A regional electricity company needs a three-phase, oil-immersed power transformer for small outdoor substations that step a 35 kV network down to 11 kV for towns and works. Voltage on these lines drifts through the day, and customers may not be cut off to correct it. The ratio must therefore change under full load, from the substation or the control room, and by hand when the auxiliary supply is down. The transformer must also carry full load without that supply.

It stands in the open for decades, visited a few times a year. Crews need to sample oil, read levels and temperature, and exchange cooling and protection equipment without draining the tank. It arrives by road and is lifted by crane from a spreader. About 100 a year are wanted. This is a middle-priced product: cost counts, but so do losses and repairs.

| Need | Target or limit |
|---|---|
| Rating | 4,000 kVA, 35/11 kV, 50 Hz, Yd11; below 35 kV, power may fall with voltage |
| Regulation on load | ±10% in steps of 2.5%; 5 s a step at most |
| Impedance, middle tapping | 6 to 8% |
| Losses at full load | 37 kW at most |
| Through fault | 2 s |
| Lightning impulse | 200 kV and 75 kV |
| Air clearance, live terminals | 320 mm and 120 mm |
| Ambient; top-oil rise | −20 to +40 °C; 60 K |
| Tank overpressure | 30 kPa |
| Control enclosure | IP54 |
| Size, doors shut | 4.4 × 2.4 × 3.4 m high |
| Mass with oil | 15 t |
| Foundation | Two beams at 1,130 mm centres; on each, four M20 anchors, 1,070 mm apart along it and 164 mm across |
| Connections | Cable lugs for M12; 400/230 V auxiliary supply |
| Standard | IEC 60076 |

---

## What the ratings ask

Full load is 4,000/(√3 × 35) = 66 A on the high-voltage (HV) side and 210 A on the low-voltage (LV) side, or 121 A inside the delta. At 7% impedance a through fault is about 0.94 kA and 3.0 kA.

I choose 28.07 V a turn. The delta then needs 392 turns. Each HV phase needs 720 on the middle tapping: 648 fixed turns and four of eight 18-turn steps. A step is 18 × 28.07 = 505 V, 2.5% of the phase voltage.

## Where the switch, the taps and the cooling go

| Choice | Alternative | Why it loses |
|---|---|---|
| Taps at the HV star point | LV taps | The switch would carry 121 to 210 A instead of 66 A |
| | Taps at the HV line end | Full line voltage between the phases' contacts; here taps stay within 8 × 505 V = 4 kV of the star, so one column serves three phases |
| Switch in line with the core | Switch beside it | Widening the whole tank by the 364 mm cylinder adds 2.30 × 0.364 × 1.75 = 1.5 m³ of oil; the tapered end adds 1.1 m³ |
| Four deep radiators on one side | Fans | They stop with the auxiliary supply |
| | Eight shallow radiators, four a side | 16 valves instead of 8, and no free wall for the cabinet |
| Spring-thrown switch | Motor turns the column directly | At 36° in 4.4 s, crossing an 8.3° contact gap would take about 1 s; the resistors are rated for 50 ms |

## Core and coils

The five-step core has 770 cm² gross section. With 97% iron, flux density is 28.07/(4.44 × 50 × 0.0746) = 1.69 T. From the limb outward lie LV, HV and tap windings.

The LV-to-HV gap is 27 mm and these two coils are each 42 mm deep. Reactance is 314 × 4π×10⁻⁷ × 47,400 A × 1.47 m × 0.055 m/(0.74 m × 28.07 V) = 7.3%, or about 7% allowing for stray field at the ends.

LV copper is 42.5 mm² and HV copper 22.4 mm², both near 2.9 A/mm². A 6 mm oil duct halfway through the LV and HV coils leaves none of their conductors more than 9 mm from oil. The eight tap starts each run the full tap-coil height, so ampere-turns stay balanced on every tapping.

Twelve screws press the upper end rings with 25 kN each. Strips and tubes stop short of the rings, so the load stays in the windings as they shrink in drying.

## Changing a tap without losing the load

Nine contacts per phase stand 36° apart in a glass-fibre cylinder with its own oil, so arc products stay out of the tank. A main roller and two transition rollers follow each row. Two 8 Ω resistors limit the current across a step to 505/16 = 32 A.

The 90 W motor gives 0.95 N m. Through a 20:1 worm at 60% efficiency and 18:60 spur gears, that becomes 38 N m. The spring needs less than 285 N × 35 mm = 10 N m. Past dead centre it throws a ten-station Geneva drive, whose two uncut slots stop travel beyond the end taps. An eccentric flywheel paces the throw and a spring-loaded shoe brakes it.

The drive sits dry above an oil-tight deck. A DN50 duct leads the blast of a failed change through this space to a 1 bar bursting disc outdoors.

## Holding and cooling the oil

Relief is set at 55 kPa. With 24 kPa of oil head at the floor, the widest clear wall bay of 450 mm sees 0.5 × 0.079 × (450/8)² = 125 MPa. A stiffener, taken as simply supported with 250 mm of wall acting with it, reaches about 280 MPa. The one inside rib would reach about 340 MPa at 20 mm thick, close to yield. It is therefore 30 mm thick, which raises its section modulus with the wall from 24 to 34 cm³: 340 × 24/34 = 240 MPa. All are S355.

Steel stops in the bolt line set the cover gasket at 8 mm, from 10 mm free.

The radiators draw the weight to one side, so at the 15 t limit I allow 35% of it, 52 kN, on one hook. With a doubler 25 mm thick inside the wall, its 55 mm lever would give 2.9 kN m, or 275 MPa in the 100 × 25 mm section if all the moment runs one way. Yield is 345 MPa there, and a factor of 1.25 is too little for a crane lift. The doublers are therefore 50 mm thick: 52 kN × 68 mm/(100 × 50²/6 mm³) = 85 MPa, a quarter of the 335 MPa at which plate of that thickness yields.

The panels offer 4 × 16 × 2 × 0.52 × 1.38 = 92 m². With about 16 m² of tank, 33 kW is 306 W/m².

Oil warming from −20 to 85 °C swells by 3,900 × 0.00075 × 105 = 307 litres. The conservator holds 336 litres above its outlet, enough up to a mean of 95 °C; the oil-rise test must confirm the 85 °C.

## Making a hundred a year

| Family | Material | Process and its demand |
|---|---|---|
| Walls, floor, cover | S355 | Cut plate; only the end walls are bent |
| Rims, flanges, pipes | S235 | Sawn or cut, then drilled and welded |
| Radiator panels | DC01 | Pressed halves; one shape, 128 a unit, repays the tool |
| Core | Grain-oriented steel | Sheared, stacked strips with mitred ends |
| Windings | Paper-covered copper | Wound on separate tubes, with 1.5 mm a side to slide together |
| End rings, lead supports | Laminated pressboard, densified wood | Routed or sawn; both insulate in hot oil |
| Switch cylinder and column | Wound glass-fibre tube | Sawn, bored and drilled |
| Contacts | CuCr1Zr, brass | Milled or turned |
| Geneva wheel, crank shaft, pinion | 42CrMo4 | Machined and nitrided, critical bores or journals ground |
| Driver, drive wheel | CuSn12 | Machined bronze against steel |
| Insulators | Porcelain | Turned, glazed, fired; sealing faces ground |

Valves, gas and surge relays, gauges, breathers, gear motor, bearings, drive spring and switchgear are bought complete.

## Building from the core outward

1. Weld, test and paint the tank, radiators and conservators.
2. Stack the lower yoke and limbs, lower the coils, crimp on the LV leads and delta links, then close the upper yoke and clamps.
3. Fit the lead supports and lugs; fit bushings and tap changer to the cover.
4. Hang the core and coils from the cover, braze on the tap leads, dry the whole, retighten the pressure screws and lower all into the tank. Hanger nuts are set to the tank's measured depth. Guide the load down by hand, as the tap leads pass one hook doubler with 15 mm to spare.
5. Add valves, radiators, filter, relays, conservators and cabinet; fill, bleed and test.

## Check against the brief

| Target | Verdict |
|---|---|
| Rating and ±10% | Ratio met by turns: 31.5 to 38.5 kV in nine positions; 4,000 kVA, without fans or pumps, rests on the oil-rise test |
| Changing under load | Missed until a heavier flywheel gives the contact gap its margin over a half cycle |
| 5 s a step | Met: 360°/81°/s = 4.4 s, either direction |
| Local, remote and hand operation | Met: cabinet buttons, control-room socket, and 20 × 60/18 = 67 turns a tap by hand |
| Impedance | About 7%; to be tested |
| Losses | 33 kW estimated; to be tested |
| Through fault | Heating of the LV and HV coils met: about 42 A/mm² for 2 s warms the HV copper 24 K, and IEC 60076-5 allows it 250 °C; tap winding to be worked out; contacts and mechanical strength to be tested |
| Impulse | To be tested |
| Air clearance | Met: HV 491 mm between terminals, 370 mm to earth; LV 386 and 139 mm |
| Ambient, oil rise | To be tested |
| 30 kPa | Met by calculation for the walls, stiffeners and rib, which stay below yield even at the relief valve's 55 kPa; floor and cover to be worked out, the whole tank to be tested |
| IP54 | To be tested |
| Size | Met: 3,925 × 2,160 × 3,017 mm |
| Mass | About 12 t estimated; to be weighed |
| Crane lift | Missed until the doublers' welds are worked out; the doublers themselves reach 85 MPa |
| Foundation, connections | Met: skids at 1,130 mm, anchors 1,070 mm apart and 164 mm across; M12 stems; 400/230 V motor and controls |
| Service without draining | Met: sampling nipple, level gauges, thermometer; valves shut off radiators, filter and conservator |
| Road, decades outdoors | Not shown: the core's hold in braking, contact wear and spring fatigue have to be worked out |
| IEC 60076 | To be tested |
| Cost | Not costed |

These weak spots remain open:

- The contact gap must outlast a 10 ms half cycle. I estimate 11 ms, to be confirmed on the first switch. A heavier flywheel, which needs the drive frame raised, must slow the throw from 35 to 40 ms: 11 × 40/35 = 12.6 ms. That leaves a fifth of the resistors' 50 ms for the drag of cold oil.
- The motor has no brake and must coast to rest within the 41° that the step cam allows, or it starts another change. This is to be checked on the first switch; if it runs on, it needs a brake.
- Worn fixed contacts can be renewed only after untanking. I must ask the buyer whether this suits its repairs; if not, they must be fastened from inside the cylinder.
- The drive lid may be opened only after the switch oil has been drawn down. Unless the buyer agrees to that, the small conservator's pipe needs a valve, to leave only the oil between that valve and the lid to draw.

The model that follows still has the lighter flywheel. This and the doublers' welds hold up its release, so next I must:

1. Work out the welds that carry each hook's load through the wall into its doubler, and from there into wall and rim.
2. Size the flywheel and raise the drive frame over it, then time the first switch in warm and in cold oil and measure how far its motor coasts.

design.py (build123d, millimetres) builds the pieces and their assembly, and ends with product, the parts list, where each made piece names the folder of its shop programs. Its other words: bodies: what moves as one, the first standing still; joins: how the copies of a body hold; joints: a tree, each at 0 in the pose drawn; stops: copies that meet at the end of a range; couples: gears, screws, belts and cables; followers: pushed along until they touch; springs: their two ends; cables: drawn only; order: each copy with the way it comes from, and how far; show: about six seconds of the product at work; pushed: stays until it is moved on; yearly: how many are made in a year; spec: the ratings, loads, sizes and flows of such a product; drives: what moves each axis; tools: tool points with their payload; unit: two parts of one bought reducer or screw; harnesses: wires and cables with their ends, holds and runs, cut to length; fills: oil, gas, sand, potting or vacuum in a vessel, not drawn. Part 1 of 13:

FILE: design.py
"""Three-phase oil-immersed power transformer, 4,000 kVA, 35 / 11 kV, Yd11, ONAN, with on-load tap changer."""

from functools import cache
from math import acos, atan2, ceil, cos, degrees, hypot, pi, radians, sin, sqrt, tan

from build123d import *


# ---------------------------------------------------------------- sizes

CLEAR = {5: 5.5, 6: 6.6, 8: 9, 10: 11, 12: 14, 16: 18, 20: 22, 24: 26}  # clearance holes
HEXAGON = {5: (8, 3.5, 4.7), 6: (10, 4, 5.2), 8: (13, 5.3, 6.8), 10: (16, 6.4, 8.4), 12: (18, 7.5, 10.8),
           16: (24, 10, 14.8), 20: (30, 12.5, 18), 24: (36, 15, 21.5)}  # across flats, head, nut
PITCH = {4: 0.7, 5: 0.8, 6: 1, 8: 1.25, 10: 1.5, 12: 1.75, 16: 2, 20: 2.5, 24: 3}
FINE_PITCH = 1.5  # plugs, glands and pipe ends
NUT_H = {d: sizes[2] for d, sizes in HEXAGON.items()}
WASHER_T, EDGE = 2.5, 1  # EDGE: the chamfer of turned ends and mouths
PIPE_PITCH, DUCT_THREAD_D, DUCT_PITCH = 1.814, 59.6, 2.309  # G3/4 and G2
GASKET_T, GASKET_GAP = 4, 3  # free and squeezed
GASKET_INSET = 4  # a lid's gasket stays so far from the flange's edge
PIPE_RING, FILTER_RING, DRUM_RING = (68, 6), (280, 6), (690, 8)  # O-rings: bore and cord
RING_GROOVE = {6: (8, 4.5), 8: (10.5, 6)}  # wide and deep for each cord: squeezed 25% and filled 80% when the flanges meet
BOSS_D, BOSS_H, BOSS_OUT, PLUG_D = 28, 20, 12, 16  # welded sockets for screw plugs

# Tank: inside faces, with the chamfers of its left end and of its nose round the tap switch
TANK_X0, TANK_X1, TANK_Y, WALL = -1395, 1735, 435, 8
END_CHAMFER, NOSE_CHAMFER, END_LEG, WALL_BEND_R = 100, 275, 45, 15
SKID_H, SKID_W, SKID_L, SKID_GAP, CHANNEL_T = 100, 50, 1560, 110, 6
SKID_X, SKID_GAUGE = -135, 1130
ANCHOR_GAUGE = 1070
FLOOR_T, FLOOR_LIP = 12, 28
FLOOR_Z = SKID_H + FLOOR_T
JACK_L, JACK_W, JACK_T = 600, 50, 25
COVER_Z, COVER_T = 1870, 12
RIM_W, RIM_T, RIM_GAP, RIM_GASKET_T, RIM_GASKET_W, RIM_GASKET_IN = 100, 20, 8, 10, 30, 28  # the bolt line lies 25 outside the stiffeners
RIM_Z = COVER_Z - COVER_T - RIM_GAP - RIM_T
RIM_EDGE, RIM_PITCHES_X, RIM_PITCHES_Y, RIM_LEG = 22, 29, 9, 70
STOP_W = 30
WALL_H, WALL_Y, END_X = RIM_Z - FLOOR_Z, TANK_Y + WALL, TANK_X0 - WALL
SIDE_X0, SIDE_X1 = TANK_X0 + END_CHAMFER, TANK_X1 - NOSE_CHAMFER
COVER_X0, COVER_X1, COVER_Y = TANK_X0 - RIM_W, TANK_X1 + RIM_W, TANK_Y + RIM_W
STIFFENER_W, STIFFENER_H, STIFFENER_T, TOE_LIP = 130, 45, 10, 8
WALL_RIB_X, WALL_RIB_H, WALL_RIB_T, WALL_RIB_DROP = -970, 60, 30, 40
COVER_RIB_XS, COVER_RIB_L, COVER_RIB_H, COVER_RIB_T, COVER_RIB_TOE, GAS_NOTCH_D, GAS_NOTCH_PITCH = (-470, 480), 820, 80, 12, 20, 24, 250
BOND_BOLT, BOND_W, BOND_T, BOND_TAIL, BOND_GAP = 36, 40, 1.5, 14, 3  # the cover's earth strap, and the bolt that holds it
HOOK_XS, HOOK_Z, HOOK_T, HOOK_OUT, HOOK_H, HOOK_THROAT = (-1220, 1395), 1805, 40, 100, 175, 50
DOUBLER_W, DOUBLER_H, DOUBLER_T, DOUBLER_DROP = 100, 500, 50, 5  # inside the wall behind each hook
EARTH_XS, EARTH_Z, EARTH_PITCH, EARTH_T = (-1220, 1375), 210, 55, 20

# Flanges: DN80 radiator flange, 150 square with four 18 on 160; DN50 PN6; DN20
DN80_D, DN80_BORE, SQUARE, SQUARE_PCD, SEAT_T, SQUARE_T = 88.9, 80.9, 150, 160, 20, 15
STUB_OUT, FLAP_VALVE_L, FLAP_D = 43, 46, 80
LINER_D, LINER_LIP_D, LINER_LIP_T, LINER_RECESS_D, LINER_RECESS_H = 86, 100, 6, 106, 4.8
VALVE_SCREW_XYS, VALVE_SCREW_SINK, VALVE_SCREW_OUT = [(-63, 0), (63, 0)], 14, 13  # they hold a valve on the tank while its radiator is off
SEAT_OUT = STUB_OUT + SEAT_T
FLANGE_OUT = SEAT_OUT + FLAP_VALVE_L
DN50_D, DN50_BORE, DN50_FLANGE, DN50_PCD, DN50_T, DN50_BEND_R = 60.3, 53.1, 140, 110, 20, 76
CAST_FLANGE_T, PLUG_VALVE_L, BLANK_T = 14, 140, 12
DN20_D, DN20_BORE, DN20_FLANGE, DN20_PCD, DN20_T, DN20_BEND_R = 26.9, 20.5, 90, 65, 12, 38
DRAIN_Y, DRAIN_Z, DRAIN_STUB_L = -170, 250, 25

# Radiators
RADIATORS, RADIATOR_PITCH = 4, 580
PANEL_W, PANEL_H, PANEL_T, PANEL_CORNER, SWELL_CORNER, SHOULDER_ANGLE = 520, 1380, 1.2, 10, 20, 3
PANELS, PANEL_PITCH, PANEL_Y = 16, 45, -670
PANEL_DEPTH, PANEL_SLOPE, PANEL_SEAM, FLUTES, GROOVE_W, GROOVE_END = 3.6, 30, 10, 6, 6, 70
HEADER_Z0 = 300
HEADER_Z1 = HEADER_Z0 + PANEL_H
HEADER_Y0, HEADER_Y1 = -(WALL_Y + FLANGE_OUT + SQUARE_T), -1370
HEADER_SLOT_W, HEADER_SLOT_L = 6, 45
HEADER_CAP_D, HEADER_CAP_T = 100, 10
RADIATOR_LUG_Y, TIE_Y, VENT_Y = -995, -1250, -1325
STRAP_W, STRAP_T, STRAP_LAND, STRAP_ZS = 30, 8, 10, (340, (HEADER_Z0 + HEADER_Z1) / 2)
NOTCH_W, NOTCH_DEPTH, NOTCH_PLAY = 2.5, 4.5, 0.2
TIE_W, TIE_T, TIE_HEEL, TIE_BOSS_OUT, TIE_BOSS_H, TIE_THREAD_L = 30, 3, 17, 8, 25, 16

# Thermosiphon filter
FILTER_X, FILTER_Y, FILTER_D, FILTER_T = -1800, -170, 260, 4
FILTER_Z0, FILTER_Z1, FILTER_PORT_ZS = 635, 1778, (710, 1695)
FILTER_TOP_D, FILTER_FOOT_D, FILTER_FLANGE_T, FILTER_LID_T, FILTER_BOLTS, FILTER_EDGE = 430, 360, 12, 10, 12, 20
SCREEN_T, SCREEN_PLAY, MESH_T, SCREEN_POST_D, SCREEN_POST_H, SCREEN_THREAD_L = 8, 2, 1, 25, 155, 16

# Conservator
DRUM_X, DRUM_Z, DRUM_Y, DRUM_D, DRUM_T, DRUM_END_T = -1700, 2605, 500, 680, 4, 10
DRUM_FLANGE_D, DRUM_FLANGE_T, DRUM_LID_T, DRUM_PCD, DRUM_BOLTS = 780, 15, 10, 740, 32
DRUM_Y0 = -DRUM_Y + DRUM_LID_T + DRUM_FLANGE_T
SADDLE_W, SADDLE_Y, SADDLE_TOP, SADDLE_T = 640, 355, 2385, 6
ARM_H, ARM_W, ARM_X1, ARM_STUD_XS, CABLE_CHANNEL_X0 = 80, 50, -1195, (-1350, -1235), -2055
ARM_X0 = DRUM_X - SADDLE_W / 2
DRUM_EYE_Y, FILLER_Y, FILLER_D, FILLER_H, FILLER_THREAD = 450, 330, 45, 45, 30
BREATHER_Y, SUMP_Y, AIR_PIPE_D, AIR_PIPE_BORE, AIR_PIPE_DROP, PIPE_THREAD_L = 200, -200, 20, 14, 60, 20
GAUGE_D, GAUGE_NECK_D, GAUGE_NECK_L, GAUGE_L, GAUGE_DROP, GAUGE_PCD, GAUGE_WINDOW = 215, 165, 60, 125, 30, 130, 165
PANE_T, PANE_ROOM, PANE_SEAL = 3, 1.5, 1.8
FLOAT_ARM, FLOAT_D, FLOAT_IN = 260, 80, 80
GAS_SLOPE, GAS_RISER_H, GAS_RELAY_L = 1, 45, 185
GAS_RUN = 2 * DN50_T + GAS_RELAY_L + PLUG_VALVE_L
GAS_X = DRUM_X + 2 * DN50_BEND_R * (1 - sin(radians(GAS_SLOPE))) + GAS_RUN * cos(radians(GAS_SLOPE))
GAS_TOP = COVER_Z + GAS_RISER_H + 2 * DN50_BEND_R * cos(radians(GAS_SLOPE)) + GAS_RUN * sin(radians(GAS_SLOPE))

# Cover fittings and thermometer
CORE_X = -205
EYE_X, EYE_Y, EYE_D, EYE_BORE, EYE_T = 945, 240, 135, 88, 25
RELIEF_AT, COCK_AT, POCKET_AT = (600, -220), (1550, 0), (-1350, -222)
COCK_KEY_AT = (85, 0)
RELIEF_BAR = 0.55  # the relief valve's setting
POCKET_OUT, POCKET_L, POCKET_DEPTH, POCKET_THREAD_L = 30, 190, 158, 18
THERMO_X, THERMO_Z, THERMO_W, THERMO_H, THERMO_D, THERMO_PAD_T, THERMO_PITCH = -1235, 1375, 180, 215, 95, 15, 80
THERMO_EAR_Z = THERMO_Z + THERMO_H / 2 + 15
COIL_Z, COIL_R, CAPILLARY_D = 915, 100, 6

# Bushings; heights are over the cover, sheds are (height, diameter)
BUSHING_Y, HV_PITCH, LV_PITCH, BUSHING_SEAT_T, TAIL_DROP = 250, 545, 440, 15, 120
HV_HOLE, HV_PCD, HV_SEAT_D, HV_FLANGE_D, HV_BORE, HV_TOP = 125, 226, 256, 200, 60, 450
HV_BODY, HV_SHEDS = (168, 154), ((118, 260), (204, 250), (290, 240), (376, 230))
LV_HOLE, LV_PCD, LV_SEAT_D, LV_FLANGE_D, LV_BORE, LV_TOP = 74, 123, 160, 108, 30, 210  # tank hole 24/250, for 12 to 36 kV: 74, four M10 on 123
LV_BODY, LV_SHEDS = (76, 70), ((100, 120), (140, 116), (180, 110))
PORCELAIN_FOOT, PORCELAIN_SHOULDER, CROWN_D, CLAMP_RING_T = BUSHING_SEAT_T + GASKET_GAP, 48, 60, 15
HV_GASKET_D, LV_GASKET_D, CUSHION_D, CUSHION_BORE, CUSHION_T, CUSHION_GAP = 155, 98, 196, 169, 2.5, 2
CLAMP_RING_Z = PORCELAIN_SHOULDER + CUSHION_GAP
HV_STUD_FLATS, HV_STUD_H, HV_STUD_FOOT_L, HV_STUD_TOP_L, HV_STUD_THREAD_L, UNDERCUT_D, UNDERCUT_W = 18, CLAMP_RING_Z - BUSHING_SEAT_T, 14, 30, 20, 9.4, 3.15
CLAW_W, CLAW_T, CLAW_NOSE, CLAW_LEG = 25, 10, 20, (-4.5, 16)
LV_STUD_L = 70  # the studs stop 1 short of the cover
STEM_D, STEM_OVER, STEM_UNDER, CAP_D, CAP_H, HOOD_H, CENTRING_T = 12, 128, 46, 54, 25, 35, 8
CAP_BORE, CAP_RECESS_D, CAP_RECESS_H, STEM_SEAL_D, STEM_SEAL_BORE, STEM_SEAL_T, STEM_FLATS, STEM_FLATS_L = 12.3, 32, 6.4, 28, 11.6, 8, 9, 10
STEM_SPRING_D, STEM_SPRING_BORE, STEM_SPRING_H = 28, 12.2, 7  # four disc springs, pressed from 9 high to 2.8 kN
CONE_WASHER_D, CONE_WASHER_T = 29, 3  # the conical washers are drawn pressed flat
LUG_W, LUG_T, LUG_REACH, LUG_BOW, LUG_OUT, LUG_ENDS, LEAD_OVER = 40, 2, 30, 30, 22, (11, 18), 3
STEM_THREAD_L, STEM_SLEEVE_D, STEM_SLEEVE_L = 75, 24, 490
LUG_Z = COVER_Z - TAIL_DROP - CENTRING_T - STEM_SPRING_H - NUT_H[12] - LUG_T
LEAD_TOP = LUG_Z - LUG_BOW + LEAD_OVER

# Core; steps are (width, half the stack)
CORE_STEPS = ((320, 40), (290, 78), (250, 107), (190, 134), (120, 153))
LIMB_PITCH, WINDOW_H, BANDAGE_T = 670, 870, 1
YOKE_H, CORE_Y = CORE_STEPS[0][0], CORE_STEPS[-1][1]
FOOT_W, FOOT_L, FOOT_T, PAD_T, LOCATOR_Y, LOCATOR_D, LOCATOR_PLAY = 120, 700, 25, 3, 290, 50, 6
CORE_Z0 = FLOOR_Z + FOOT_T + PAD_T
YOKE_Z0 = CORE_Z0 + YOKE_H / 2
LIMB_L = WINDOW_H + YOKE_H
YOKE_Z1 = YOKE_Z0 + LIMB_L
CLAMP_H, CLAMP_W, CLAMP_T, CLAMP_L = 220, 80, 12, 2150
CLAMP_BAR_L, CLAMP_BAR_W, CLAMP_BAR_T = 2100, 60, 20
CLAMP_Y, ROD_Y, SIDE_SCREW_X = CORE_Y + PAD_T, 200, 880
TIE_ROD_XS = [(k - 1.5) * LIMB_PITCH for k in range(4)]
TIE_ROD_L, TIE_ROD_UNDER, SIDE_SCREW_L, HANGER_L, HANGER_BOSS_H = 1120, 5, 380, 300, 40
BAND_XS, BAND_W, BAND_T, BAND_ROOM_W, BAND_GROOVE_H, BAND_NOTCH_H = (-250, 250), 40, 3, 50, 5, 45

# Windings and insulation; (inner, outer) radii from the core outward
CORE_TUBE, LV_COIL, MAIN_BARRIER, HV_COIL, OUTER_BARRIER, TAP_COIL = (167, 171), (179, 221), (229, 234), (248, 290), (306, 314), (314, 327)
COIL_H, TAP_COIL_H, TAP_COLLAR_T, END_RING_T, STRIP_W, OIL_GROOVE_W, OIL_GROOVE_H = 740, 540, 10, 60, 16, 40, 10
REBATE_W, REBATE_H = 130, 20  # room for the crimping tool
END_RING_R, PHASE_BARRIER_W, PHASE_BARRIER_H, PHASE_BARRIER_T = LIMB_PITCH / 2, 376, WINDOW_H - 10, 4
MAT_STRIPS, MAT_T, DUCT_PLAY = 16, 1, 1.5  # DUCT_PLAY: a side, where a finished coil is lowered over another
TAPES, TAPE_W, TAPE_T, COIL_DUCT_W, SETTLE = 3, 20, 0.8, 6, 8  # SETTLE: strips and tubes end so far under the upper ring; the coils shrink 4 in drying
BARRIER_OVER, BARRIER_GROOVE, BARRIER_GROOVE_H, OIL_HOLE_D, END_RING_BORE = 40, (222, 235), 46, 24, 2 * (CORE_TUBE[1] + DUCT_PLAY)
OIL_GROOVES = MAT_STRIPS  # one for each channel between two strips
LAMINATION_T, TURN_VOLTS, LV_TURNS, HV_TURNS, STEP_TURNS, LV_AMPS, HV_AMPS = 0.27, 28.07, 392, 648, 18, 121, 66
LV_STRIP, HV_STRIP = (8.5, 2.5), (10, 2.24)
COIL_Z0 = CORE_Z0 + YOKE_H + END_RING_T
COIL_Z1 = COIL_Z0 + COIL_H
PRESS_X, PRESS_GAP, PRESS_SCREW_L, PRESS_FOOT_D, PRESS_FOOT_T, PRESS_RECESS_D, PRESS_SINK, PRESS_NUT_H = 125, 60, 125, 70, 12, 71, 3, 10
PRESS_XS, PRESS_XYS = [k * LIMB_PITCH + x for k in (-1, 0, 1) for x in (-PRESS_X, PRESS_X)], [(x, y) for y in (-ROD_Y, ROD_Y) for x in (-PRESS_X, PRESS_X)]
BEAM_L, BEAM_W, BEAM_H = 1800, 70, COIL_Z0 - END_RING_T - CORE_Z0 - CLAMP_H
UPPER_CLAMP_Z = COIL_Z1 + END_RING_T + PRESS_GAP
CLAMP_TOP = UPPER_CLAMP_Z + CLAMP_H
LEAD_D, LEAD_BEND_R, LEAD_Y, LV_EXIT_Y, LINK_X, LONG_LINK_Y = 10, 20, BUSHING_Y + LUG_REACH, 198, 35, 335
LINK_RISE, JOG_RISE, TERMINAL_D, TERMINAL_H, CRIMP_L = 45, 130, 16, 60, 20
LEAD_Z0 = COIL_Z1 + TERMINAL_H - CRIMP_L
LINK_BLOCK_L, LINK_BLOCK_GAP, LINK_GROOVE_W, LINK_GROOVE_DEPTH, LINK_LIP = 70, 10, 10.2, 15, 20
SLEEVE_D, SLEEVE_L, HV_SLEEVE_L, HV_SLEEVE_LIFT, LEAD_FOOT_H, CLEAT_T, CLEAT_W, CLEAT_PITCH = 22, 200, 410, 5, 4, 25, 100, 60
EARTH_STRAP_X, EARTH_STRAP_W, EARTH_STRAP_T, EARTH_STRAP_DROP = 160, 30, 0.5, 110
TAP_LINK_W, TAP_LINK_T, TAP_LINK_R, TAP_LINK_H, TAP_LINK_GROOVE, STRIP_BEND_R = 20, 2, 372, 30, 6, 2
TAP_LEAD_Y, TAP_LEAD_Z0, TAP_LEAD_PITCH, TAP_LEAD_D, TAP_LEAD_ANGLE, TAP_BAND_ZS = 365, 630, 20, 9, 13, (1180, 1380)
TAP_RETURN_PITCH = 12
UPRIGHTS, UPRIGHT_X0, UPRIGHT_PITCH, UPRIGHT_W, UPRIGHT_T, UPRIGHT_END, BRACKET_W, BRACKET_T = 4, -490, 450, 60, 30, 70, 50, 12
BOARD_T, BOARD_R, BOARD_EDGE, BOARD_REACH, BOARD_ARM, BOARD_NOTCH, BOARD_BOLT_ZS = 20, 15, 35, 195, 140, 290, (590, 1190)
COMB_X, COMB_LEADS, LEAD_LIP, MORTISE_PLAY = -100, 5, 12, 0.1
STAY_LEADS, STAY_NECK, STAY_WAIST, STAY_WEB, STAY_WINDOW, STAY_BOLT_XS, STAY_THREAD_L = 12, 110, 160, 30, (160, 60), (-50, 50), 17
GUIDE_LEADS, GUIDE_Z, GUIDE_D, GUIDE_FLAT, GUIDE_VENT_D, GUIDE_VENT_Y = 16, 968, 410, 90, 110, -95

# Tap changer head; places are from its centre
HEAD_X, HEAD_D, HEAD_T, HEAD_HOLE = 1222, 530, 5, 420
HEAD_RING_D, HEAD_RING_T, HEAD_FLANGE_D, HEAD_FLANGE_T, HEAD_FLANGE_Z, HEAD_PCD, HEAD_BOLTS, HEAD_LID_T = 580, 20, 610, 15, 2235, 572, 12, 12
HEAD_Z0 = COVER_Z + HEAD_RING_T
LID_Z = HEAD_FLANGE_Z + HEAD_FLANGE_T + GASKET_GAP
LID_TOP = LID_Z + HEAD_LID_T
SOCKET_Z, SOCKET_W, SOCKET_H, SOCKET_PAD_H, SOCKET_PITCH, SOCKET_BORE = 2140, 120, 130, 30, 90, 40
SOCKET_FLANGE, SOCKET_FLANGE_T, SOCKET_DEPTH, SOCKET_LID_T, PAD_END_T = (90, 115), 6, 28, 12, 4
RISER_X, SUCTION_AT, SUCTION_D, SUCTION_BORE, SIGHT_AT, SIGHT_D = -130, (150, 0), 16, 11, (-35, 70), 48
SUCTION_OVER, SUCTION_CAP_DEPTH = 22, 17  # the cap seats on the pipe's end, clear of the lid
SOCKET_BEARING, HEAD_VENT_AT = 150, (-225, 70)
RING_VENT_BEARING, RING_VENT_Z, RING_VENT_BORE, RING_PLUG_D, RING_PLUG_L, HEAD_DRAIN_BEARING, HEAD_DRAIN_Z = 60, 11, 8.5, 10, 10, 70, 1912
DUCT_AT, DUCT_HOLE, DUCT_OVER, DUCT_END_L, DUCT_THREAD_L, BURST_D, BURST_H, BURST_THREAD_L, BURST_BAR, SUCTION_HOLE = (88, 119), 66, 29, 25, 21, 74, 30, 17, 1, 22
COLLAR_H, COLLAR_THREAD_L, COLLAR_CORE_D, COLLAR_CORE_L, SURGE_RELAY_L = 70, 30, 25, 35, 180
COLLAR_MOUTH_D, COLLAR_MOUTH_L, RISER_THREAD_L, RISER_HOLE = 56, 7, 17, 32  # the collar's gasket closes on plain pipe
COLLAR_GASKET_D, COLLAR_GASKET_T = 50, 12
OIL_LINE_Z = LID_TOP + GASKET_GAP + COLLAR_H + DN20_BEND_R
POT_X, POT_Z, POT_Y0, POT_Y1, POT_D, POT_T = HEAD_PCD / 2 * cos(radians(30)), 2562, -275, 275, 180, 3  # the small conservator
POT_FLANGE_D, POT_FLANGE_T, POT_LID_T, POT_PCD, POT_BOLTS, LEVEL_PITCH = 235, 12, 10, 210, 8, 90
STRUT_Y, STRUT_T, STRUT_SPREAD, STRUT_W, STRUT_FOOT_T, POT_PIPE_R = 168, 10, 78, 14, 6, 70
POT_FILLER_Y, ARCH_Y, ARCH_R, ARCH_TOP, ARCH_END, ARCH_D, ARCH_BORE = -90, 180, 60, 2750, 2590, 12, 8

# Tap switch
TAPS, TAP_ANGLE, PHASE_ZS = 9, 36, (1250, 1450, 1650)
SWITCH_D, SWITCH_BORE, SWITCH_Z0, SWITCH_FLOOR_T = 364, 340, 1100, 25
DECK_GROOVE_D, DECK_GROOVE_H, REGISTER_D, REGISTER_L, DECK_SPIGOT_PLAY, COUNTERSINK_D = 372, 3, 343, 5, 0.25, 18.5
CONTACT_STEM_D, CONTACT_STEM_PROUD, CONTACT_STEM_THREAD_L, CONTACT_THREAD_L, CONTACT_BACK = 18, 9, 14, 17, 9
CONTACT_HOLE, CONTACT_SPOT_D, CONTACT_SPOT_H, CONTACT_NUT_FLATS, CONTACT_NUT_H = 18.5, 32, 1, 27, 9
DECK_D, DECK_PCD, DECK_BOLTS, SWITCH_FLANGE_T, DECK_T = 500, 465, 12, 15, 12
DECK_Z = HEAD_Z0 + SWITCH_FLANGE_T + 2 * GASKET_GAP
DECK_TOP = DECK_Z + DECK_T
SUCTION_TUBE_D, SUCTION_TUBE_BORE, SUCTION_SPIGOT_L = 20, 16.2, 40
COLUMN_D, COLUMN_BORE, COLUMN_Z0, COLUMN_Z1, SPIGOT_D, SPIGOT_L = 60, 38, 1140, 1880, 40, 50
TRACK_R, CONTACT_W, CONTACT_H, CONTACT_CROWN_R, TAP_LUG_T = 160, 45, 30, 120, 1.5
ROLLER_D, ROLLER_H, ROLLER_SPACING, WIPE = 24, 16, 31, 3  # WIPE: how far a fixed contact pushes a roller back
ROLLER_PIN_D, ROLLER_BORE, FORK_BORE, FORK_W, FORK_NOSE, FORK_GAP, KNURL_L = 6, 6.03, 5.97, 20, 7, 16.2, 5
FORK_BACK, FORK_STEM_D, FORK_STEM_L, FORK_THREAD_L, FORK_TAIL_L, FORK_NUT_H, JOINT_WASHER_D, JOINT_WASHER_T = 20, 12, 60, 9, 16, 6, 18, 2
CARRIER_T, CARRIER_W, CONTACT_SPRING_L, CARRIER_BAR, CARRIER_PIN_L = 30, 120, 25, 28, 100
ROLLER_X = TRACK_R - ROLLER_D / 2
ROLLER_XYS = [(ROLLER_X, side * ROLLER_SPACING) for side in (-1, 0, 1)]
CARRIER_X, FORK_SHOULDER_X = ROLLER_X - FORK_BACK - CONTACT_SPRING_L, ROLLER_X - FORK_BACK - FORK_STEM_L
RESISTOR_XYS, RESISTOR_H, STAR_BAR_W, STAR_BAR_T = [(-55, -40), (-55, 40)], 90, 20, 4
PIGTAIL_D, PIGTAIL_HOLE, PIGTAIL_XS, PIGTAIL_DIPS, STAR_TIE_DROP, STAR_JOINT_DROP, STAR_BAR_END = 3.7, 4, (12, 24), (50, 36), 58, 78, 12
RESISTOR_TAG_ZS, RESISTOR_TAG_L, RESISTOR_THREAD_L, FORK_GUIDE_D = (18, 72), 28, 16, 12.2
CONTACT_SPRING_D, CONTACT_SPRING_WIRE, CONTACT_SPRING_COILS, CONTACT_SPRING_FREE = 17, 1.8, 5, 34

# Spring drive
GENEVA_C, GENEVA_T, GENEVA_PIN_D, GENEVA_PLAY, LOCK_R, GENEVA_FLATS = 120, 12, 10, 0.8, 27, 18
GENEVA_HOLES, TICK_R, TICK_L, TICK_W, TICK_DEPTH, TICK_BEARING, INDEX_L, INDEX_W = [(0, -45), (0, 45)], 66, 14, 2, 0.3, 117, 32, 22
GENEVA_R, GENEVA_THROW = GENEVA_C * cos(radians(TAP_ANGLE / 2)), GENEVA_C * sin(radians(TAP_ANGLE / 2))
COLUMN_BOSS_D, COLUMN_BOSS_H, CRANK_BOSS_D, CRANK_BOSS_H, BEARING_W, SEAL_W = 70, 30, 60, 36, 12, 7
COLUMN_SHAFT_D, COLUMN_SEAT_D, CRANK_SHAFT_D, CRANK_SEAT_D, SEAL_D, BOSS_LIP = 25, 47, 20, 42, 40, 2
TIGHT, RUNNING, PIN_D, DOG_D, END_THREAD_L = 0.01, 0.05, 8, 12, 22  # k5 journals, H7 housings
COLUMN_SHOULDER_D, CRANK_SHOULDER_D, CRANK_BORE, END_FLOAT, DRIVER_PIN_L = 31, 24, CRANK_SEAT_D + 0.02, 0.5, 30
DOWEL_TIGHT = 0.03  # a hardened dowel's hole is so much under size
GENEVA_Z = DECK_TOP + 7
DRIVER_Z, DRIVER_ARM_T, DRIVER_LOCK_T, DRIVER_H, DRIVER_SLOT_Z = GENEVA_Z + GENEVA_T + 3, 12, 17, 42, 26
DRIVER_HUB_D, DRIVER_HUB_H, DRIVER_SLOT_W, DRIVER_SLOT_END = 40, 39, 8.5, 4.2
CRANK_BOSS_Z = DRIVER_Z + DRIVER_H
FLYWHEEL_R, FLYWHEEL_T, FLYWHEEL_THROW, GENEVA_PIN_L = 62, 26, 5, 45
BRAKE_BEARING, BRAKE_Z, BRAKE_MOUTH_R, BRAKE_L, BRAKE_W, BRAKE_BORE, SHOE_D, SHOE_L = 150, DRIVER_Z + DRIVER_ARM_T + FLYWHEEL_T / 2, 70, 90, 30, 22, 21.8, 40
BRAKE_SPRING_D, BRAKE_SPRING_WIRE, BRAKE_SPRING_COILS, BRAKE_SPRING_L, BRAKE_SPRING_FREE = 20, 3.5, 7.5, 45, 52
BRAKE_FLOOR_R = FLYWHEEL_R + SHOE_L + BRAKE_SPRING_L
FRAME_Z, FRAME_T, FRAME_D, PILLAR_PCD, PILLAR_D, PILLAR_THREAD_L = 1990, 15, 430, 390, 25, 29
PILLAR_SPIGOT_D, PILLAR_FOOT_L, PILLAR_TOP_L, PILOT_D, PILOT_H = 14, 8, 4, 55, 4  # they set the centres of the Geneva pair and the spur pair
FRAME_TOP = FRAME_Z + FRAME_T
MODULE, WHEEL_TEETH, PINION_TEETH, GEAR_W, GEAR_LIFT, BACKLASH, PINION_COVE, WORM_RATIO = 2.5, 60, 18, 15, 2, 0.15, 1, 20
GEAR_Z = CRANK_BOSS_Z + CRANK_BOSS_H + GEAR_LIFT
MOTOR_SHAFT_D, PINION_HUB_D, PINION_PIN_D, WORM_END_D, HAND_PIN_D, WORM_PIN_Z, KNOB_PIN_Z, KNOB_HUB_D = 18, 30, 5, 10, 4, 14, 6, 30
HAND_TRAVEL, COUPLING_GAP, COUPLING_L, COUPLING_SLOT_W, COUPLING_SLOT_L, COUPLING_PIN_Z, WORM_PIN_L = 14, 2, 80, 8, 10, 36, 22
COUPLING_NOSE_D, COUPLING_NOSE_L, COUPLING_D, COUPLING_CAM_D, COUPLING_CAM_ZS, COUPLING_TAIL_D, HAND_SWITCH_Z, SWITCH_BLOCK = 26, 25, 32, 42, (47, 56, 68), 20, 49, (40, 20)
DETENT_Z, DETENT_D, DETENT_L, DETENT_BALL_D, DETENT_GROOVE_D, DETENT_DEPTH, DETENT_GAP = 20, 8, 16, 5, 6, 0.8, 0.2
KNOB_BORE_L, HANDLE_D, HANDLE_L, HANDLE_R, HANDLE_Z = 14, 12, 50, 22, 23
GEAR_C, PINION_BEARING = MODULE * (WHEEL_TEETH + PINION_TEETH) / 2, 36
PINION_AT = (GEAR_C * cos(radians(PINION_BEARING)), GEAR_C * sin(radians(PINION_BEARING)) - GENEVA_C)
CRANK_Z, CRANK_T, CRANK_W, CRANK_THROW, DOG_R, DOG_SPREAD, DOG_IDLE = GEAR_Z + GEAR_W + 0.2, 20, 24, 35, 55, 40, 120
SPRING_Z, SPRING_D, SPRING_WIRE, SPRING_NECK_D, SPRING_PIN_D, SPRING_GROOVE_D = 2087, 50, 4.5, 14, 12, 6
SHEAVE_D, SHEAVE_T, SHEAVE_ROOT_D, SPRING_POST_D, SPRING_POST_ROOT_D, SPRING_POST_OVER = 40, 12, 36, 30, 24, 10
SPRING_Y0, SPRING_Y1 = CRANK_THROW - GENEVA_C, 120
SHELF_Z, SHELF_T, SHELF_POSTS, MOTOR_PCD = 2115, 8, [(165, -95), (165, -40), (85, 20)], 75
WORM_OFFSET, WORM_RISE, GEARBOX_W, WORM_END_L, HAND_SHAFT_D, KNOB_X, KNOB_D, KNOB_L = 40, 47, 100, 20, 16, 355, 65, 30
WORM_Y, WORM_Z, WORM_D = PINION_AT[1] - WORM_OFFSET, SHELF_Z + SHELF_T + WORM_RISE, 20
MOTOR_D, MOTOR_L, COWL_L, MOTOR_RIBS, MOTOR_RIB_H = 90, 230, 60, 20, 7
GEARBOX_X = PINION_AT[0] + GEARBOX_W / 2
WORM_X = GEARBOX_X + 5
COUPLING_X, HAND_SHAFT_X = WORM_X + WORM_END_L + COUPLING_GAP, WORM_X + WORM_END_L + HAND_TRAVEL
BUSH_X = COUPLING_X + COUPLING_L
HAND_SHAFT_L, BUSH_L, BUSH_BORE, HAND_SEAL_D, HAND_SEAL_W = round(KNOB_X + KNOB_BORE_L - HAND_SHAFT_X), 45, 16.25, 22, 4
DRIVE_RANGE = (TAPS - 1) / 2 * 360 + DOG_IDLE  # four taps each way, and the turn until a dog meets the crank
CRANK_NOSE, LIMIT_PIN_AT, LIMIT_PIN_L, PLUNGER_PUSH = 66, (-45, 0), 55, 2
STEP_CAM_W, STEP_CAM_H, STEP_CAM_DWELL, STEP_CAM_SINK, STEP_CAM_PLAY = 12, 28, 30, 12, 0.1  # the dwell is in degrees
SWITCH_T, SWITCH_BACK, SWITCH_HOLES, SWITCH_THREAD_L = 17.5, 57, [(-45, -12.7), (-45, 12.7)], 10
SENSOR_D, SENSOR_H, SENSOR_EAR_T, SENSOR_HOLES, MAGNET_H = 36, 14, 4, [(0, -24), (0, 24)], 32
HEAD_BLOCK_X, HEAD_BLOCK_Y, HEAD_BLOCK_H, HEAD_BLOCK_EAR, HEAD_BLOCK_PITCH, HEAD_BLOCK_WAYS, GROMMET_AT, GROMMET_D = -21, 165, 24, 88, 8, 20, (138, 90), 20
HEAD_BLOCK_HOLES = [(HEAD_BLOCK_X + x, HEAD_BLOCK_Y) for x in (-HEAD_BLOCK_EAR, HEAD_BLOCK_EAR)]
HEAD_GLAND_Z, HEAD_GLAND_BEARING, GLAND_D = 2080, 97, 20

# Marshalling cabinet on the rear wall
CABINET_X, CABINET_Z, CABINET_W, CABINET_H, CABINET_D, CABINET_T = 870, 1300, 400, 600, 200, 2
CABINET_BAR, CABINET_BAR_T, CABINET_FIXINGS = (CABINET_W - 40, 40), 20, [(x, y) for y in (-250, 250) for x in (-150, 150)]
SPACER_L, GEAR_PLATE_T, RAIL_L, RAIL_H, RAIL_YS, RAIL_SCREW_X = 12, 5, 300, 7.5, (-165, 50, 220), 137.5  # terminals, switchgear, and what the operator works
DOOR_T, DOOR_GAP, HINGE_D, HINGE_L, HINGE_PIN_D, HINGE_PIN_L, HINGE_YS, LATCH_X, DOOR_SWING = 3, 4, 14, 40, 8, 22, (-220, 220), 136, 120
DOOR_LAND, DOOR_SEAL_W, DOOR_SEAL_MARGIN, DOOR_LIP, DOOR_LIP_GAP = 18, 10, 5, 17, 2
WINDOW, WINDOW_LAP, WINDOW_T = (90, 60), 15, 3
GLAND_XS, GLAND_OUT, DRAIN_PLUG_OUT, GLAND_PLATE_T, ROOF_T = (-115, -55, -10, 35, 80, 125), 100, 160, 8, 4
KEEPER_W, KEEPER_L, KEEPER_T, KEEPER_RAMP_L, KEEPER_RAMP = 34, 24, 3, 25, 15
PLATE_EARTH_AT, LOCK_WASHER_T = (-140, -95), 0.6
EARTH_STUD_Y, WALL_STUD_OUT, DOOR_STUD_X, STUD_COLLAR_H, EARTH_STUD_L, DOOR_LOOP = -110, 140, -150, 3, 14, 110
HEATER_AT, HEATER_L, HEATER_W, HEATER_H, HEATER_EAR, HEATER_EAR_T = (-30, -247), 90, 36, 24, 52, 3
STRIP_WAYS, STRIP_PITCH, ENTRY_DROP, BUTTON_D = 42, 6.2, 10, 12
SURGE_WAY, HEAD_WAY, SUPPLY_WAY, HEATER_WAY, GAS_WAY, ALARM_WAYS = 1, 5, 24, 30, 33, 4  # the first terminal of each cable, and how many an alarm cable takes
RAIL_UNITS = {"Terminal strip": (STRIP_WAYS * STRIP_PITCH, 56, 36, 42, STRIP_WAYS), "Contactor": (54, 78, 55, 80, 6), "Step relay": (18, 90, 44, 62, 2),
              "Control breaker": (36, 90, 44, 66, 2), "Motor breaker": (45, 90, 44, 70, 3), "Main switch": (54, 90, 44, 66, 3), "Tap indicator": (72, 90, 44, 62, 6),
              "Direction relay": (36, 90, 44, 62, 6), "Selector switch": (18, 90, 44, 62, 3), "Push button": (18, 90, 44, 62, 2),
              "Stop button": (18, 90, 44, 62, 2)}  # wide, high, shoulder, deep, poles
RAIL_XS = ({"Terminal strip": (0,)},
           {"Contactor": (-120, -65), "Step relay": (-28, -9), "Control breaker": (20,), "Motor breaker": (62,), "Main switch": (113,)},
           {"Direction relay": (-122,), "Tap indicator": (-47,), "Selector switch": (32,), "Push button": (52, 76), "Stop button": (102,)})

# Wiring
ALARM_CABLE_D, SITE_CABLE_D, HEAD_CABLE_D, GLAND_L, GLAND_THREAD_L, RING_T = 7, 10.2, 12.2, 26, 8, 1
STATION_TAIL, JACKET_IN, CORES_Y = 130, 120, -100
BRIDGE_L, BRIDGE_H, BRIDGE_T, BRIDGE_Y, BRIDGE_ZS = 50, 18, 6, 430, (1660, 1310, 960)
CABLE_RAIL_Z, CABLE_RAIL_X0, CABLE_RAIL_X1, CABLE_RAIL_W, CABLE_RAIL_T, RAIL_TIE_XS = 1700, -1100, 550, 20, 5, range(-700, 501, 300)
GAS_CABLE_X, GAS_CABLE_Y, RELIEF_CABLE_X, HEAD_CABLE_X, SURGE_CABLE_BEARING = -965, 160, 595, 1182, 110
MOUNT_W, MOUNT_H, LOOM_X, LOOM_YS, LOOM_TIE_XS, LOOM_FORK_XS, LOOM_Z = 20, 5, 162, (-50, 135), (-82, 15, 100), (-106, -50, -15, 45, 70, 130), 11

# ---------------------------------------------------------------- common shapes

FRONT = Rot(90, 0, 0)  # a piece's z looks at the viewer, its y is up
REAR, LEFT, RIGHT = (Rot(0, 0, angle) * FRONT for angle in (180, -90, 90))
FLIP = Rot(180, 0, 0)
HALF_TURN = Rot(0, 0, 180)
AT = {}  # the places of each piece's copies; a piece goes in from its own +z


def up(z):
    return Pos(0, 0, z)


def polar(r, angle):
    return r * cos(radians(angle)), r * sin(radians(angle))


def circle_of(count, pcd, start=None):
    """Points on a pitch circle, astride the axes unless a start angle is given."""
    return [polar(pcd / 2, (180 / count if start is None else start) + k * 360 / count) for k in range(count)]


def spread(places, points, z=0):
    return [place * Pos(x, y, z) for place in places for x, y in points]


def lifted(places, z):
    return [place * up(z) for place in places]


def gasket_on(places):
    """A gasket is drawn at its free thickness, midway in the gap over each face."""
    return lifted(places, (GASKET_GAP - GASKET_T) / 2)


def cut_holes(holes):
    """Cuts (diameter, points) rows from the open sketch."""
    for d, points in holes:
        with Locations(*points):
            Circle(d / 2, mode=Mode.SUBTRACT)


def outline_of(points, mode=Mode.ADD):
    """Draws a polygon in the open sketch, whichever way round its points run."""
    area = sum(a[0] * b[1] - b[0] * a[1] for a, b in zip(points, [*points[1:], points[0]]))
    Polygon(*(points if area > 0 else points[::-1]), align=None, mode=mode)


def corners(x0, x1, y0, y1):
    return [(x0, y0), (x1, y0), (x1, y1), (x0, y1)]


def both_sides(half):
    return [*half, *[(x, -y) for x, y in reversed(half)]]


def post(d, z0, z1, at=(0, 0), mode=Mode.ADD):
    """Adds a round boss along z to the open part, or cuts a bore."""
    with Locations((*at, (z0 + z1) / 2)):
        Cylinder(d / 2, abs(z1 - z0), mode=mode)


def bore(d, z0, z1, at=(0, 0)):
    post(d, z0, z1, at, Mode.SUBTRACT)


def stub(d, length, place, mode=Mode.ADD):
    """Adds a round boss that stands on any place of the open part."""
    with Locations(place):
        Cylinder(d / 2, length, align=(Align.CENTER, Align.CENTER, Align.MIN), mode=mode)


def drill(d, depth, place):
    stub(d, depth, place, Mode.SUBTRACT)


def cross_hole(d, z, length, facing=FRONT):
    drill(d, length, up(z) * facing * up(-length / 2))


def block(x0, x1, y0, y1, z0, z1, mode=Mode.ADD):
    with Locations((x0, y0, z0)):
        Box(x1 - x0, y1 - y0, z1 - z0, align=Align.MIN, mode=mode)


def plate(points, t, holes=()):
    with BuildPart() as part:
        with BuildSketch():
            outline_of(points)
            cut_holes(holes)
        extrude(amount=t)
    return part.part


def slab(w, h, t, holes=(), r=0):
    with BuildPart() as part:
        with BuildSketch():
            RectangleRounded(w, h, r) if r else Rectangle(w, h)
            cut_holes(holes)
        extrude(amount=t)
    return part.part


def disc(d, t, inner=0, holes=()):
    """A disc, ring, bar or tube that stands on z = 0."""
    with BuildPart() as part:
        with BuildSketch():
            Circle(d / 2)
            if inner:
                Circle(inner / 2, mode=Mode.SUBTRACT)
            cut_holes(holes)
        extrude(amount=t)
    return part.part


@cache
def make_o_ring(inner, cord):
    with BuildPart() as part:
        Torus((inner + cord) / 2, cord / 2)
    return part.part


def groove_of(ring):
    """The outer diameter, depth and inner diameter of an O-ring's groove, whose inner wall centres the ring and backs it under vacuum."""
    w, depth = RING_GROOVE[ring[1]]
    return ring[0] + 2 * w, depth, ring[0]


def grooved_flange(d, t, inner, bolts, ring):
    """Its bolts M12 clamp steel to steel, so that the groove alone sets the ring's squeeze."""
    with BuildPart() as part:
        add(disc(d, t, inner, [(12, bolts)]))
        add(up(t) * FLIP * disc(*groove_of(ring)), mode=Mode.SUBTRACT)
    return part.part


def ring_in(faces, ring):
    """An O-ring is drawn round, midway in the groove under each face."""
    return lifted(faces, -RING_GROOVE[ring[1]][1] / 2)


def break_edges(part, *rims, size=EDGE):
    """Chamfers the round edges at (diameter, z) of the open part."""
    rounds = part.edges().filter_by(GeomType.CIRCLE)
    chamfer([e for e in rounds for d, z in rims if abs(2 * e.radius - d) < 0.001 and abs(e.arc_center.Z - z) < 0.001], size)


def bush(d, h, inner):
    """A turned ring that stands on z = 0, with its top edge and mouth chamfered."""
    with BuildPart() as part:
        add(disc(d, h, inner))
        break_edges(part, (d, h), (inner, h), size=EDGE / 2)
    return part.part


def socket_post(d, h, hole, depth):
    """A turned post that stands on z = 0, with a blind hole in its top."""
    with BuildPart() as part:
        post(d, 0, h)
        bore(hole, h - depth, h)
        break_edges(part, (d, h), (hole, h), size=EDGE / 2)
    return part.part


def turned(profile):
    """A body of revolution about z from (radius, z) points."""
    with BuildPart() as part:
        with BuildSketch(Plane.XZ):
            outline_of(profile)
        revolve(axis=Axis.Z)
    return part.part


def channel(w, h, t, length, holes=()):
    """A channel along z with its back on y = 0 and its legs toward +y; holes are (diameter, place) through one wall."""
    with BuildPart() as part:
        with BuildSketch():
            outline_of(corners(-w / 2, w / 2, 0, h))
            outline_of(corners(t - w / 2, w / 2 - t, t, h), Mode.SUBTRACT)
        extrude(amount=length)
        for d, place in holes:
            drill(d, t, place)
    return part.part


def shell(d, t, length, ports=()):
    """A tube along z; ports are (diameter, z, the side that they face)."""
    with BuildPart() as part:
        add(disc(d, length, d - 2 * t))
        for port, z, facing in ports:
            drill(port, d, up(z) * facing)
    return part.part


def folded(points, t, r, length):
    """Bent sheet along z; its inside runs anticlockwise through the points, with bends of radius r."""
    with BuildPart() as part:
        with BuildSketch():
            with BuildLine():
                FilletPolyline(*points, radius=r)
                offset(amount=t, side=Side.RIGHT)
            make_face()
        extrude(amount=length, dir=(0, 0, 1))
    return part.part


def bent(points, d, r, inner=0):
    """Rod or tube through the points, with bends of radius r."""
    with BuildPart() as part:
        with BuildLine() as path:
            FilletPolyline(*points, radius=r)
        with BuildSketch(Plane(points[0], z_dir=Vector(points[1]) - Vector(points[0]))):
            Circle(d / 2)
            if inner:
                Circle(inner / 2, mode=Mode.SUBTRACT)
        sweep(path=path.wire())
    return part.part


def elbow(d, inner, r, angle):
    """A welding elbow that starts along z and turns toward +x."""
    with BuildPart() as part:
        with BuildSketch():
            Circle(d / 2)
            Circle(inner / 2, mode=Mode.SUBTRACT)
        revolve(axis=Axis((r, 0, 0), (0, 1, 0)), revolution_arc=angle)
    return part.part


def elbow_end(r, angle):
    return Pos(r, 0, 0) * Rot(0, angle, 0) * Pos(-r, 0, 0)


def hexagon(flats, h):
    with BuildPart() as part:
        with BuildSketch():
            RegularPolygon(flats / 2, 6, major_radius=False)
        extrude(amount=h)
    return part.part


@cache
def make_bolt(d, length):
    with BuildPart() as part:
        add(hexagon(*HEXAGON[d][:2]))
        post(d, -length, 0)
    return part.part


@cache
def make_flange_bolt(d, length):
    r = d + 0.5
    with BuildPart() as part:
        add(turned([(0, -length), (d / 2, -length), (d / 2, 0), (r, 0), (r, 0.15 * d), (r - 0.8, 0.2 * d), (0, 0.2 * d)]))
        add(hexagon(HEXAGON[d][0], 0.9 * d))
    return part.part


@cache
def make_washer_bolt(d, length, washer_d, washer_t):
    """Its captive conical washer is drawn pressed flat, and stands on z = 0."""
    with BuildPart() as part:
        add(up(washer_t) * make_bolt(d, length))
        post(washer_d, 0, washer_t)
    return part.part


@cache
def make_cap_screw(d, length):
    with BuildPart() as part:
        post(HEXAGON[d][0], 0, d)
        post(d, -length, 0)
        add(up(d / 2) * hexagon(0.75 * d, d / 2), mode=Mode.SUBTRACT)
    return part.part


@cache
def make_countersunk_screw(d, length):
    return turned([(0, -length), (d / 2, -length), (d / 2, -0.62 * d), (1.12 * d, 0), (0, 0)])


@cache
def make_bleed_screw(d, length):
    """Its collar holds a sealing ring."""
    with BuildPart() as part:
        post(d, -length, 0)
        post(d + 4, 0, 2)
        add(hexagon(max(d, 8), 6))
    return part.part


@cache
def make_pan_screw(d, length):
    return turned([(0, -length), (d / 2, -length), (d / 2, 0), (d, 0), (d, 0.35 * d), (0.6 * d, 0.775 * d), (0, 0.775 * d)])


@cache
def make_nut(d):
    with BuildPart() as part:
        add(hexagon(HEXAGON[d][0], NUT_H[d]))
        bore(d, 0, NUT_H[d])
    return part.part


@cache
def make_washer_nut(d):
    """Its captive conical washer is drawn pressed flat, and stands on z = 0."""
    with BuildPart() as part:
        add(disc(CONE_WASHER_D, CONE_WASHER_T, d + 1))
        add(up(CONE_WASHER_T) * make_nut(d))
    return part.part


@cache
def make_lock_nut(d):
    with BuildPart() as part:
        add(hexagon(HEXAGON[d][0], 0.8 * d))
        post(1.3 * d, 0, d)
        bore(d, 0, d)
    return part.part


@cache
def make_thin_nut(d, flats, h):
    with BuildPart() as part:
        add(hexagon(flats, h))
        bore(d, 0, h)
    return part.part


@cache
def make_flange_nut(d):
    with BuildPart() as part:
        add(hexagon(HEXAGON[d][0], d))
        post(2 * d + 2, 0, 0.2 * d)
        bore(d, 0, d)
    return part.part


@cache
def make_stud(d, length):
    with BuildPart() as part:
        post(d, -length, 0)
    return part.part


@cache
def make_dowel(d, length):
    return disc(d, length)


@cache
def make_washer(inner, d, t):
    return disc(d, t, inner)


@cache
def make_plug(d):
    with BuildPart() as part:
        post(d, -12, 0)
        post(d + 10, 0, 4)
        add(up(4) * hexagon(d + 1, 10))
    return part.part


@cache
def make_bearing_ring(inner, outer, width, outside):
    parting = inner + 0.32 * (outer - inner)
    return disc(outer, width, parting + 0.5) if outside else disc(parting, width, inner)


# ---------------------------------------------------------------- tank

RADIATOR_XS = [(k - (RADIATORS - 1) / 2) * RADIATOR_PITCH for k in range(RADIATORS)]
LIMB_XS = [-LIMB_PITCH, 0, LIMB_PITCH]
SQUARE_HOLES, DN50_HOLES, DN20_HOLES = (circle_of(4, pcd) for pcd in (SQUARE_PCD, DN50_PCD, DN20_PCD))

def rim_holes(x_from=COVER_X0, x_to=COVER_X1):
    x0, x1, y1 = COVER_X0 + RIM_EDGE, COVER_X1 - RIM_EDGE, COVER_Y - RIM_EDGE
    sides = [(x0 + k * (x1 - x0) / RIM_PITCHES_X, y) for y in (-y1, y1) for k in range(RIM_PITCHES_X + 1)]
    ends = [(x, y1 * (2 * k / RIM_PITCHES_Y - 1)) for x in (x0, x1) for k in range(1, RIM_PITCHES_Y)]
    return [(x, y) for x, y in sides + ends if x_from < x < x_to]


@cache
def make_tank_floor():
    x1, y1 = TANK_X1 + FLOOR_LIP, TANK_Y + FLOOR_LIP
    with BuildPart() as part:
        add(plate(both_sides([(TANK_X0 - FLOOR_LIP, -y1), (x1 - NOSE_CHAMFER, -y1), (x1, NOSE_CHAMFER - y1)]), FLOOR_T))
        with Locations(*[up(FLOOR_T / 2 - RIM_Z) * top for top in STIFFENER_TOPS]):
            Box(STIFFENER_W + 2 * TOE_LIP, FLOOR_T, 2 * (STIFFENER_H + TOE_LIP))  # toes that carry the stiffeners and shut them
    return part.part


@cache
def make_skid():
    anchors = [(CLEAR[20], Pos(-SKID_H / 2, SKID_W / 2 + 2, (SKID_L + side * ANCHOR_GAUGE) / 2) * RIGHT) for side in (-1, 1)]
    return channel(SKID_H, SKID_W, CHANNEL_T, SKID_L, anchors)


@cache
def make_jacking_bar():
    return slab(JACK_L, JACK_W, JACK_T)


def side_wall(holes=()):
    return plate(corners(SIDE_X0 + END_LEG, SIDE_X1 - END_LEG, 0, WALL_H), WALL, holes)


@cache
def make_front_wall():
    return side_wall([(DN80_D, [(x, z - FLOOR_Z) for x in RADIATOR_XS for z in (HEADER_Z0, HEADER_Z1)])])


@cache
def make_rear_wall():
    return side_wall()


def end_wall_line(chamfer):
    return both_sides([(chamfer + END_LEG, TANK_Y), (chamfer, TANK_Y), (0, TANK_Y - chamfer)])


END_PORTS = [*[(DN80_D, FILTER_Y, z) for z in FILTER_PORT_ZS], (DN50_BORE, DRAIN_Y, DRAIN_Z)]


@cache
def make_end_wall():
    with BuildPart() as part:
        add(folded(end_wall_line(END_CHAMFER), WALL, WALL_BEND_R, WALL_H))
        for d, y, z in END_PORTS:
            drill(d, WALL, Pos(0, y, z - FLOOR_Z) * LEFT)
    return part.part


@cache
def make_nose_wall():
    return folded(end_wall_line(NOSE_CHAMFER), WALL, WALL_BEND_R, WALL_H)


@cache
def make_stiffener():
    return channel(STIFFENER_W, STIFFENER_H, STIFFENER_T, WALL_H)


@cache
def make_wall_rib():
    return slab(WALL_H - WALL_RIB_DROP, WALL_RIB_T, WALL_RIB_H)  # inside the front wall's widest bay


@cache
def make_rim_bar():
    holes = [(x, y - TANK_Y) for x, y in rim_holes(SIDE_X0, SIDE_X1 - RIM_LEG) if y > 0]
    return plate(corners(SIDE_X0, SIDE_X1 - RIM_LEG, 0, RIM_W), RIM_T, [(CLEAR[16], holes)])


@cache
def make_end_rim():
    half = [(COVER_X0, COVER_Y), (SIDE_X0, COVER_Y), (SIDE_X0, TANK_Y), (TANK_X0, TANK_Y - END_CHAMFER)]
    return plate(both_sides(half), RIM_T, [(CLEAR[16], rim_holes(x_to=SIDE_X0))])


@cache
def make_nose_rim():
    seam = SIDE_X1 - RIM_LEG
    half = [(COVER_X1, COVER_Y), (seam, COVER_Y), (seam, TANK_Y), (SIDE_X1, TANK_Y), (TANK_X1, TANK_Y - NOSE_CHAMFER)]
    return plate(both_sides(half), RIM_T, [(CLEAR[16], rim_holes(x_from=seam))])


STOP_Y, STOP_XS = COVER_Y - RIM_EDGE, (COVER_X0 + RIM_EDGE, COVER_X1 - RIM_EDGE)


@cache
def make_gasket_stop():
    """It lies in the bolt line, so that the bolts clamp steel to steel; it also keeps the gasket from being blown out."""
    holes = [(x, 0) for x, y in rim_holes() if y == STOP_Y]
    return plate(corners(STOP_XS[0] - STOP_W / 2, STOP_XS[1] + STOP_W / 2, -STOP_W / 2, STOP_W / 2), RIM_GAP, [(CLEAR[16], holes)])


@cache
def make_end_gasket_stop():
    holes = [(y, 0) for x, y in rim_holes() if x == STOP_XS[0] and abs(y) < STOP_Y]
    return slab(2 * STOP_Y - STOP_W, STOP_W, RIM_GAP, [(CLEAR[16], holes)])
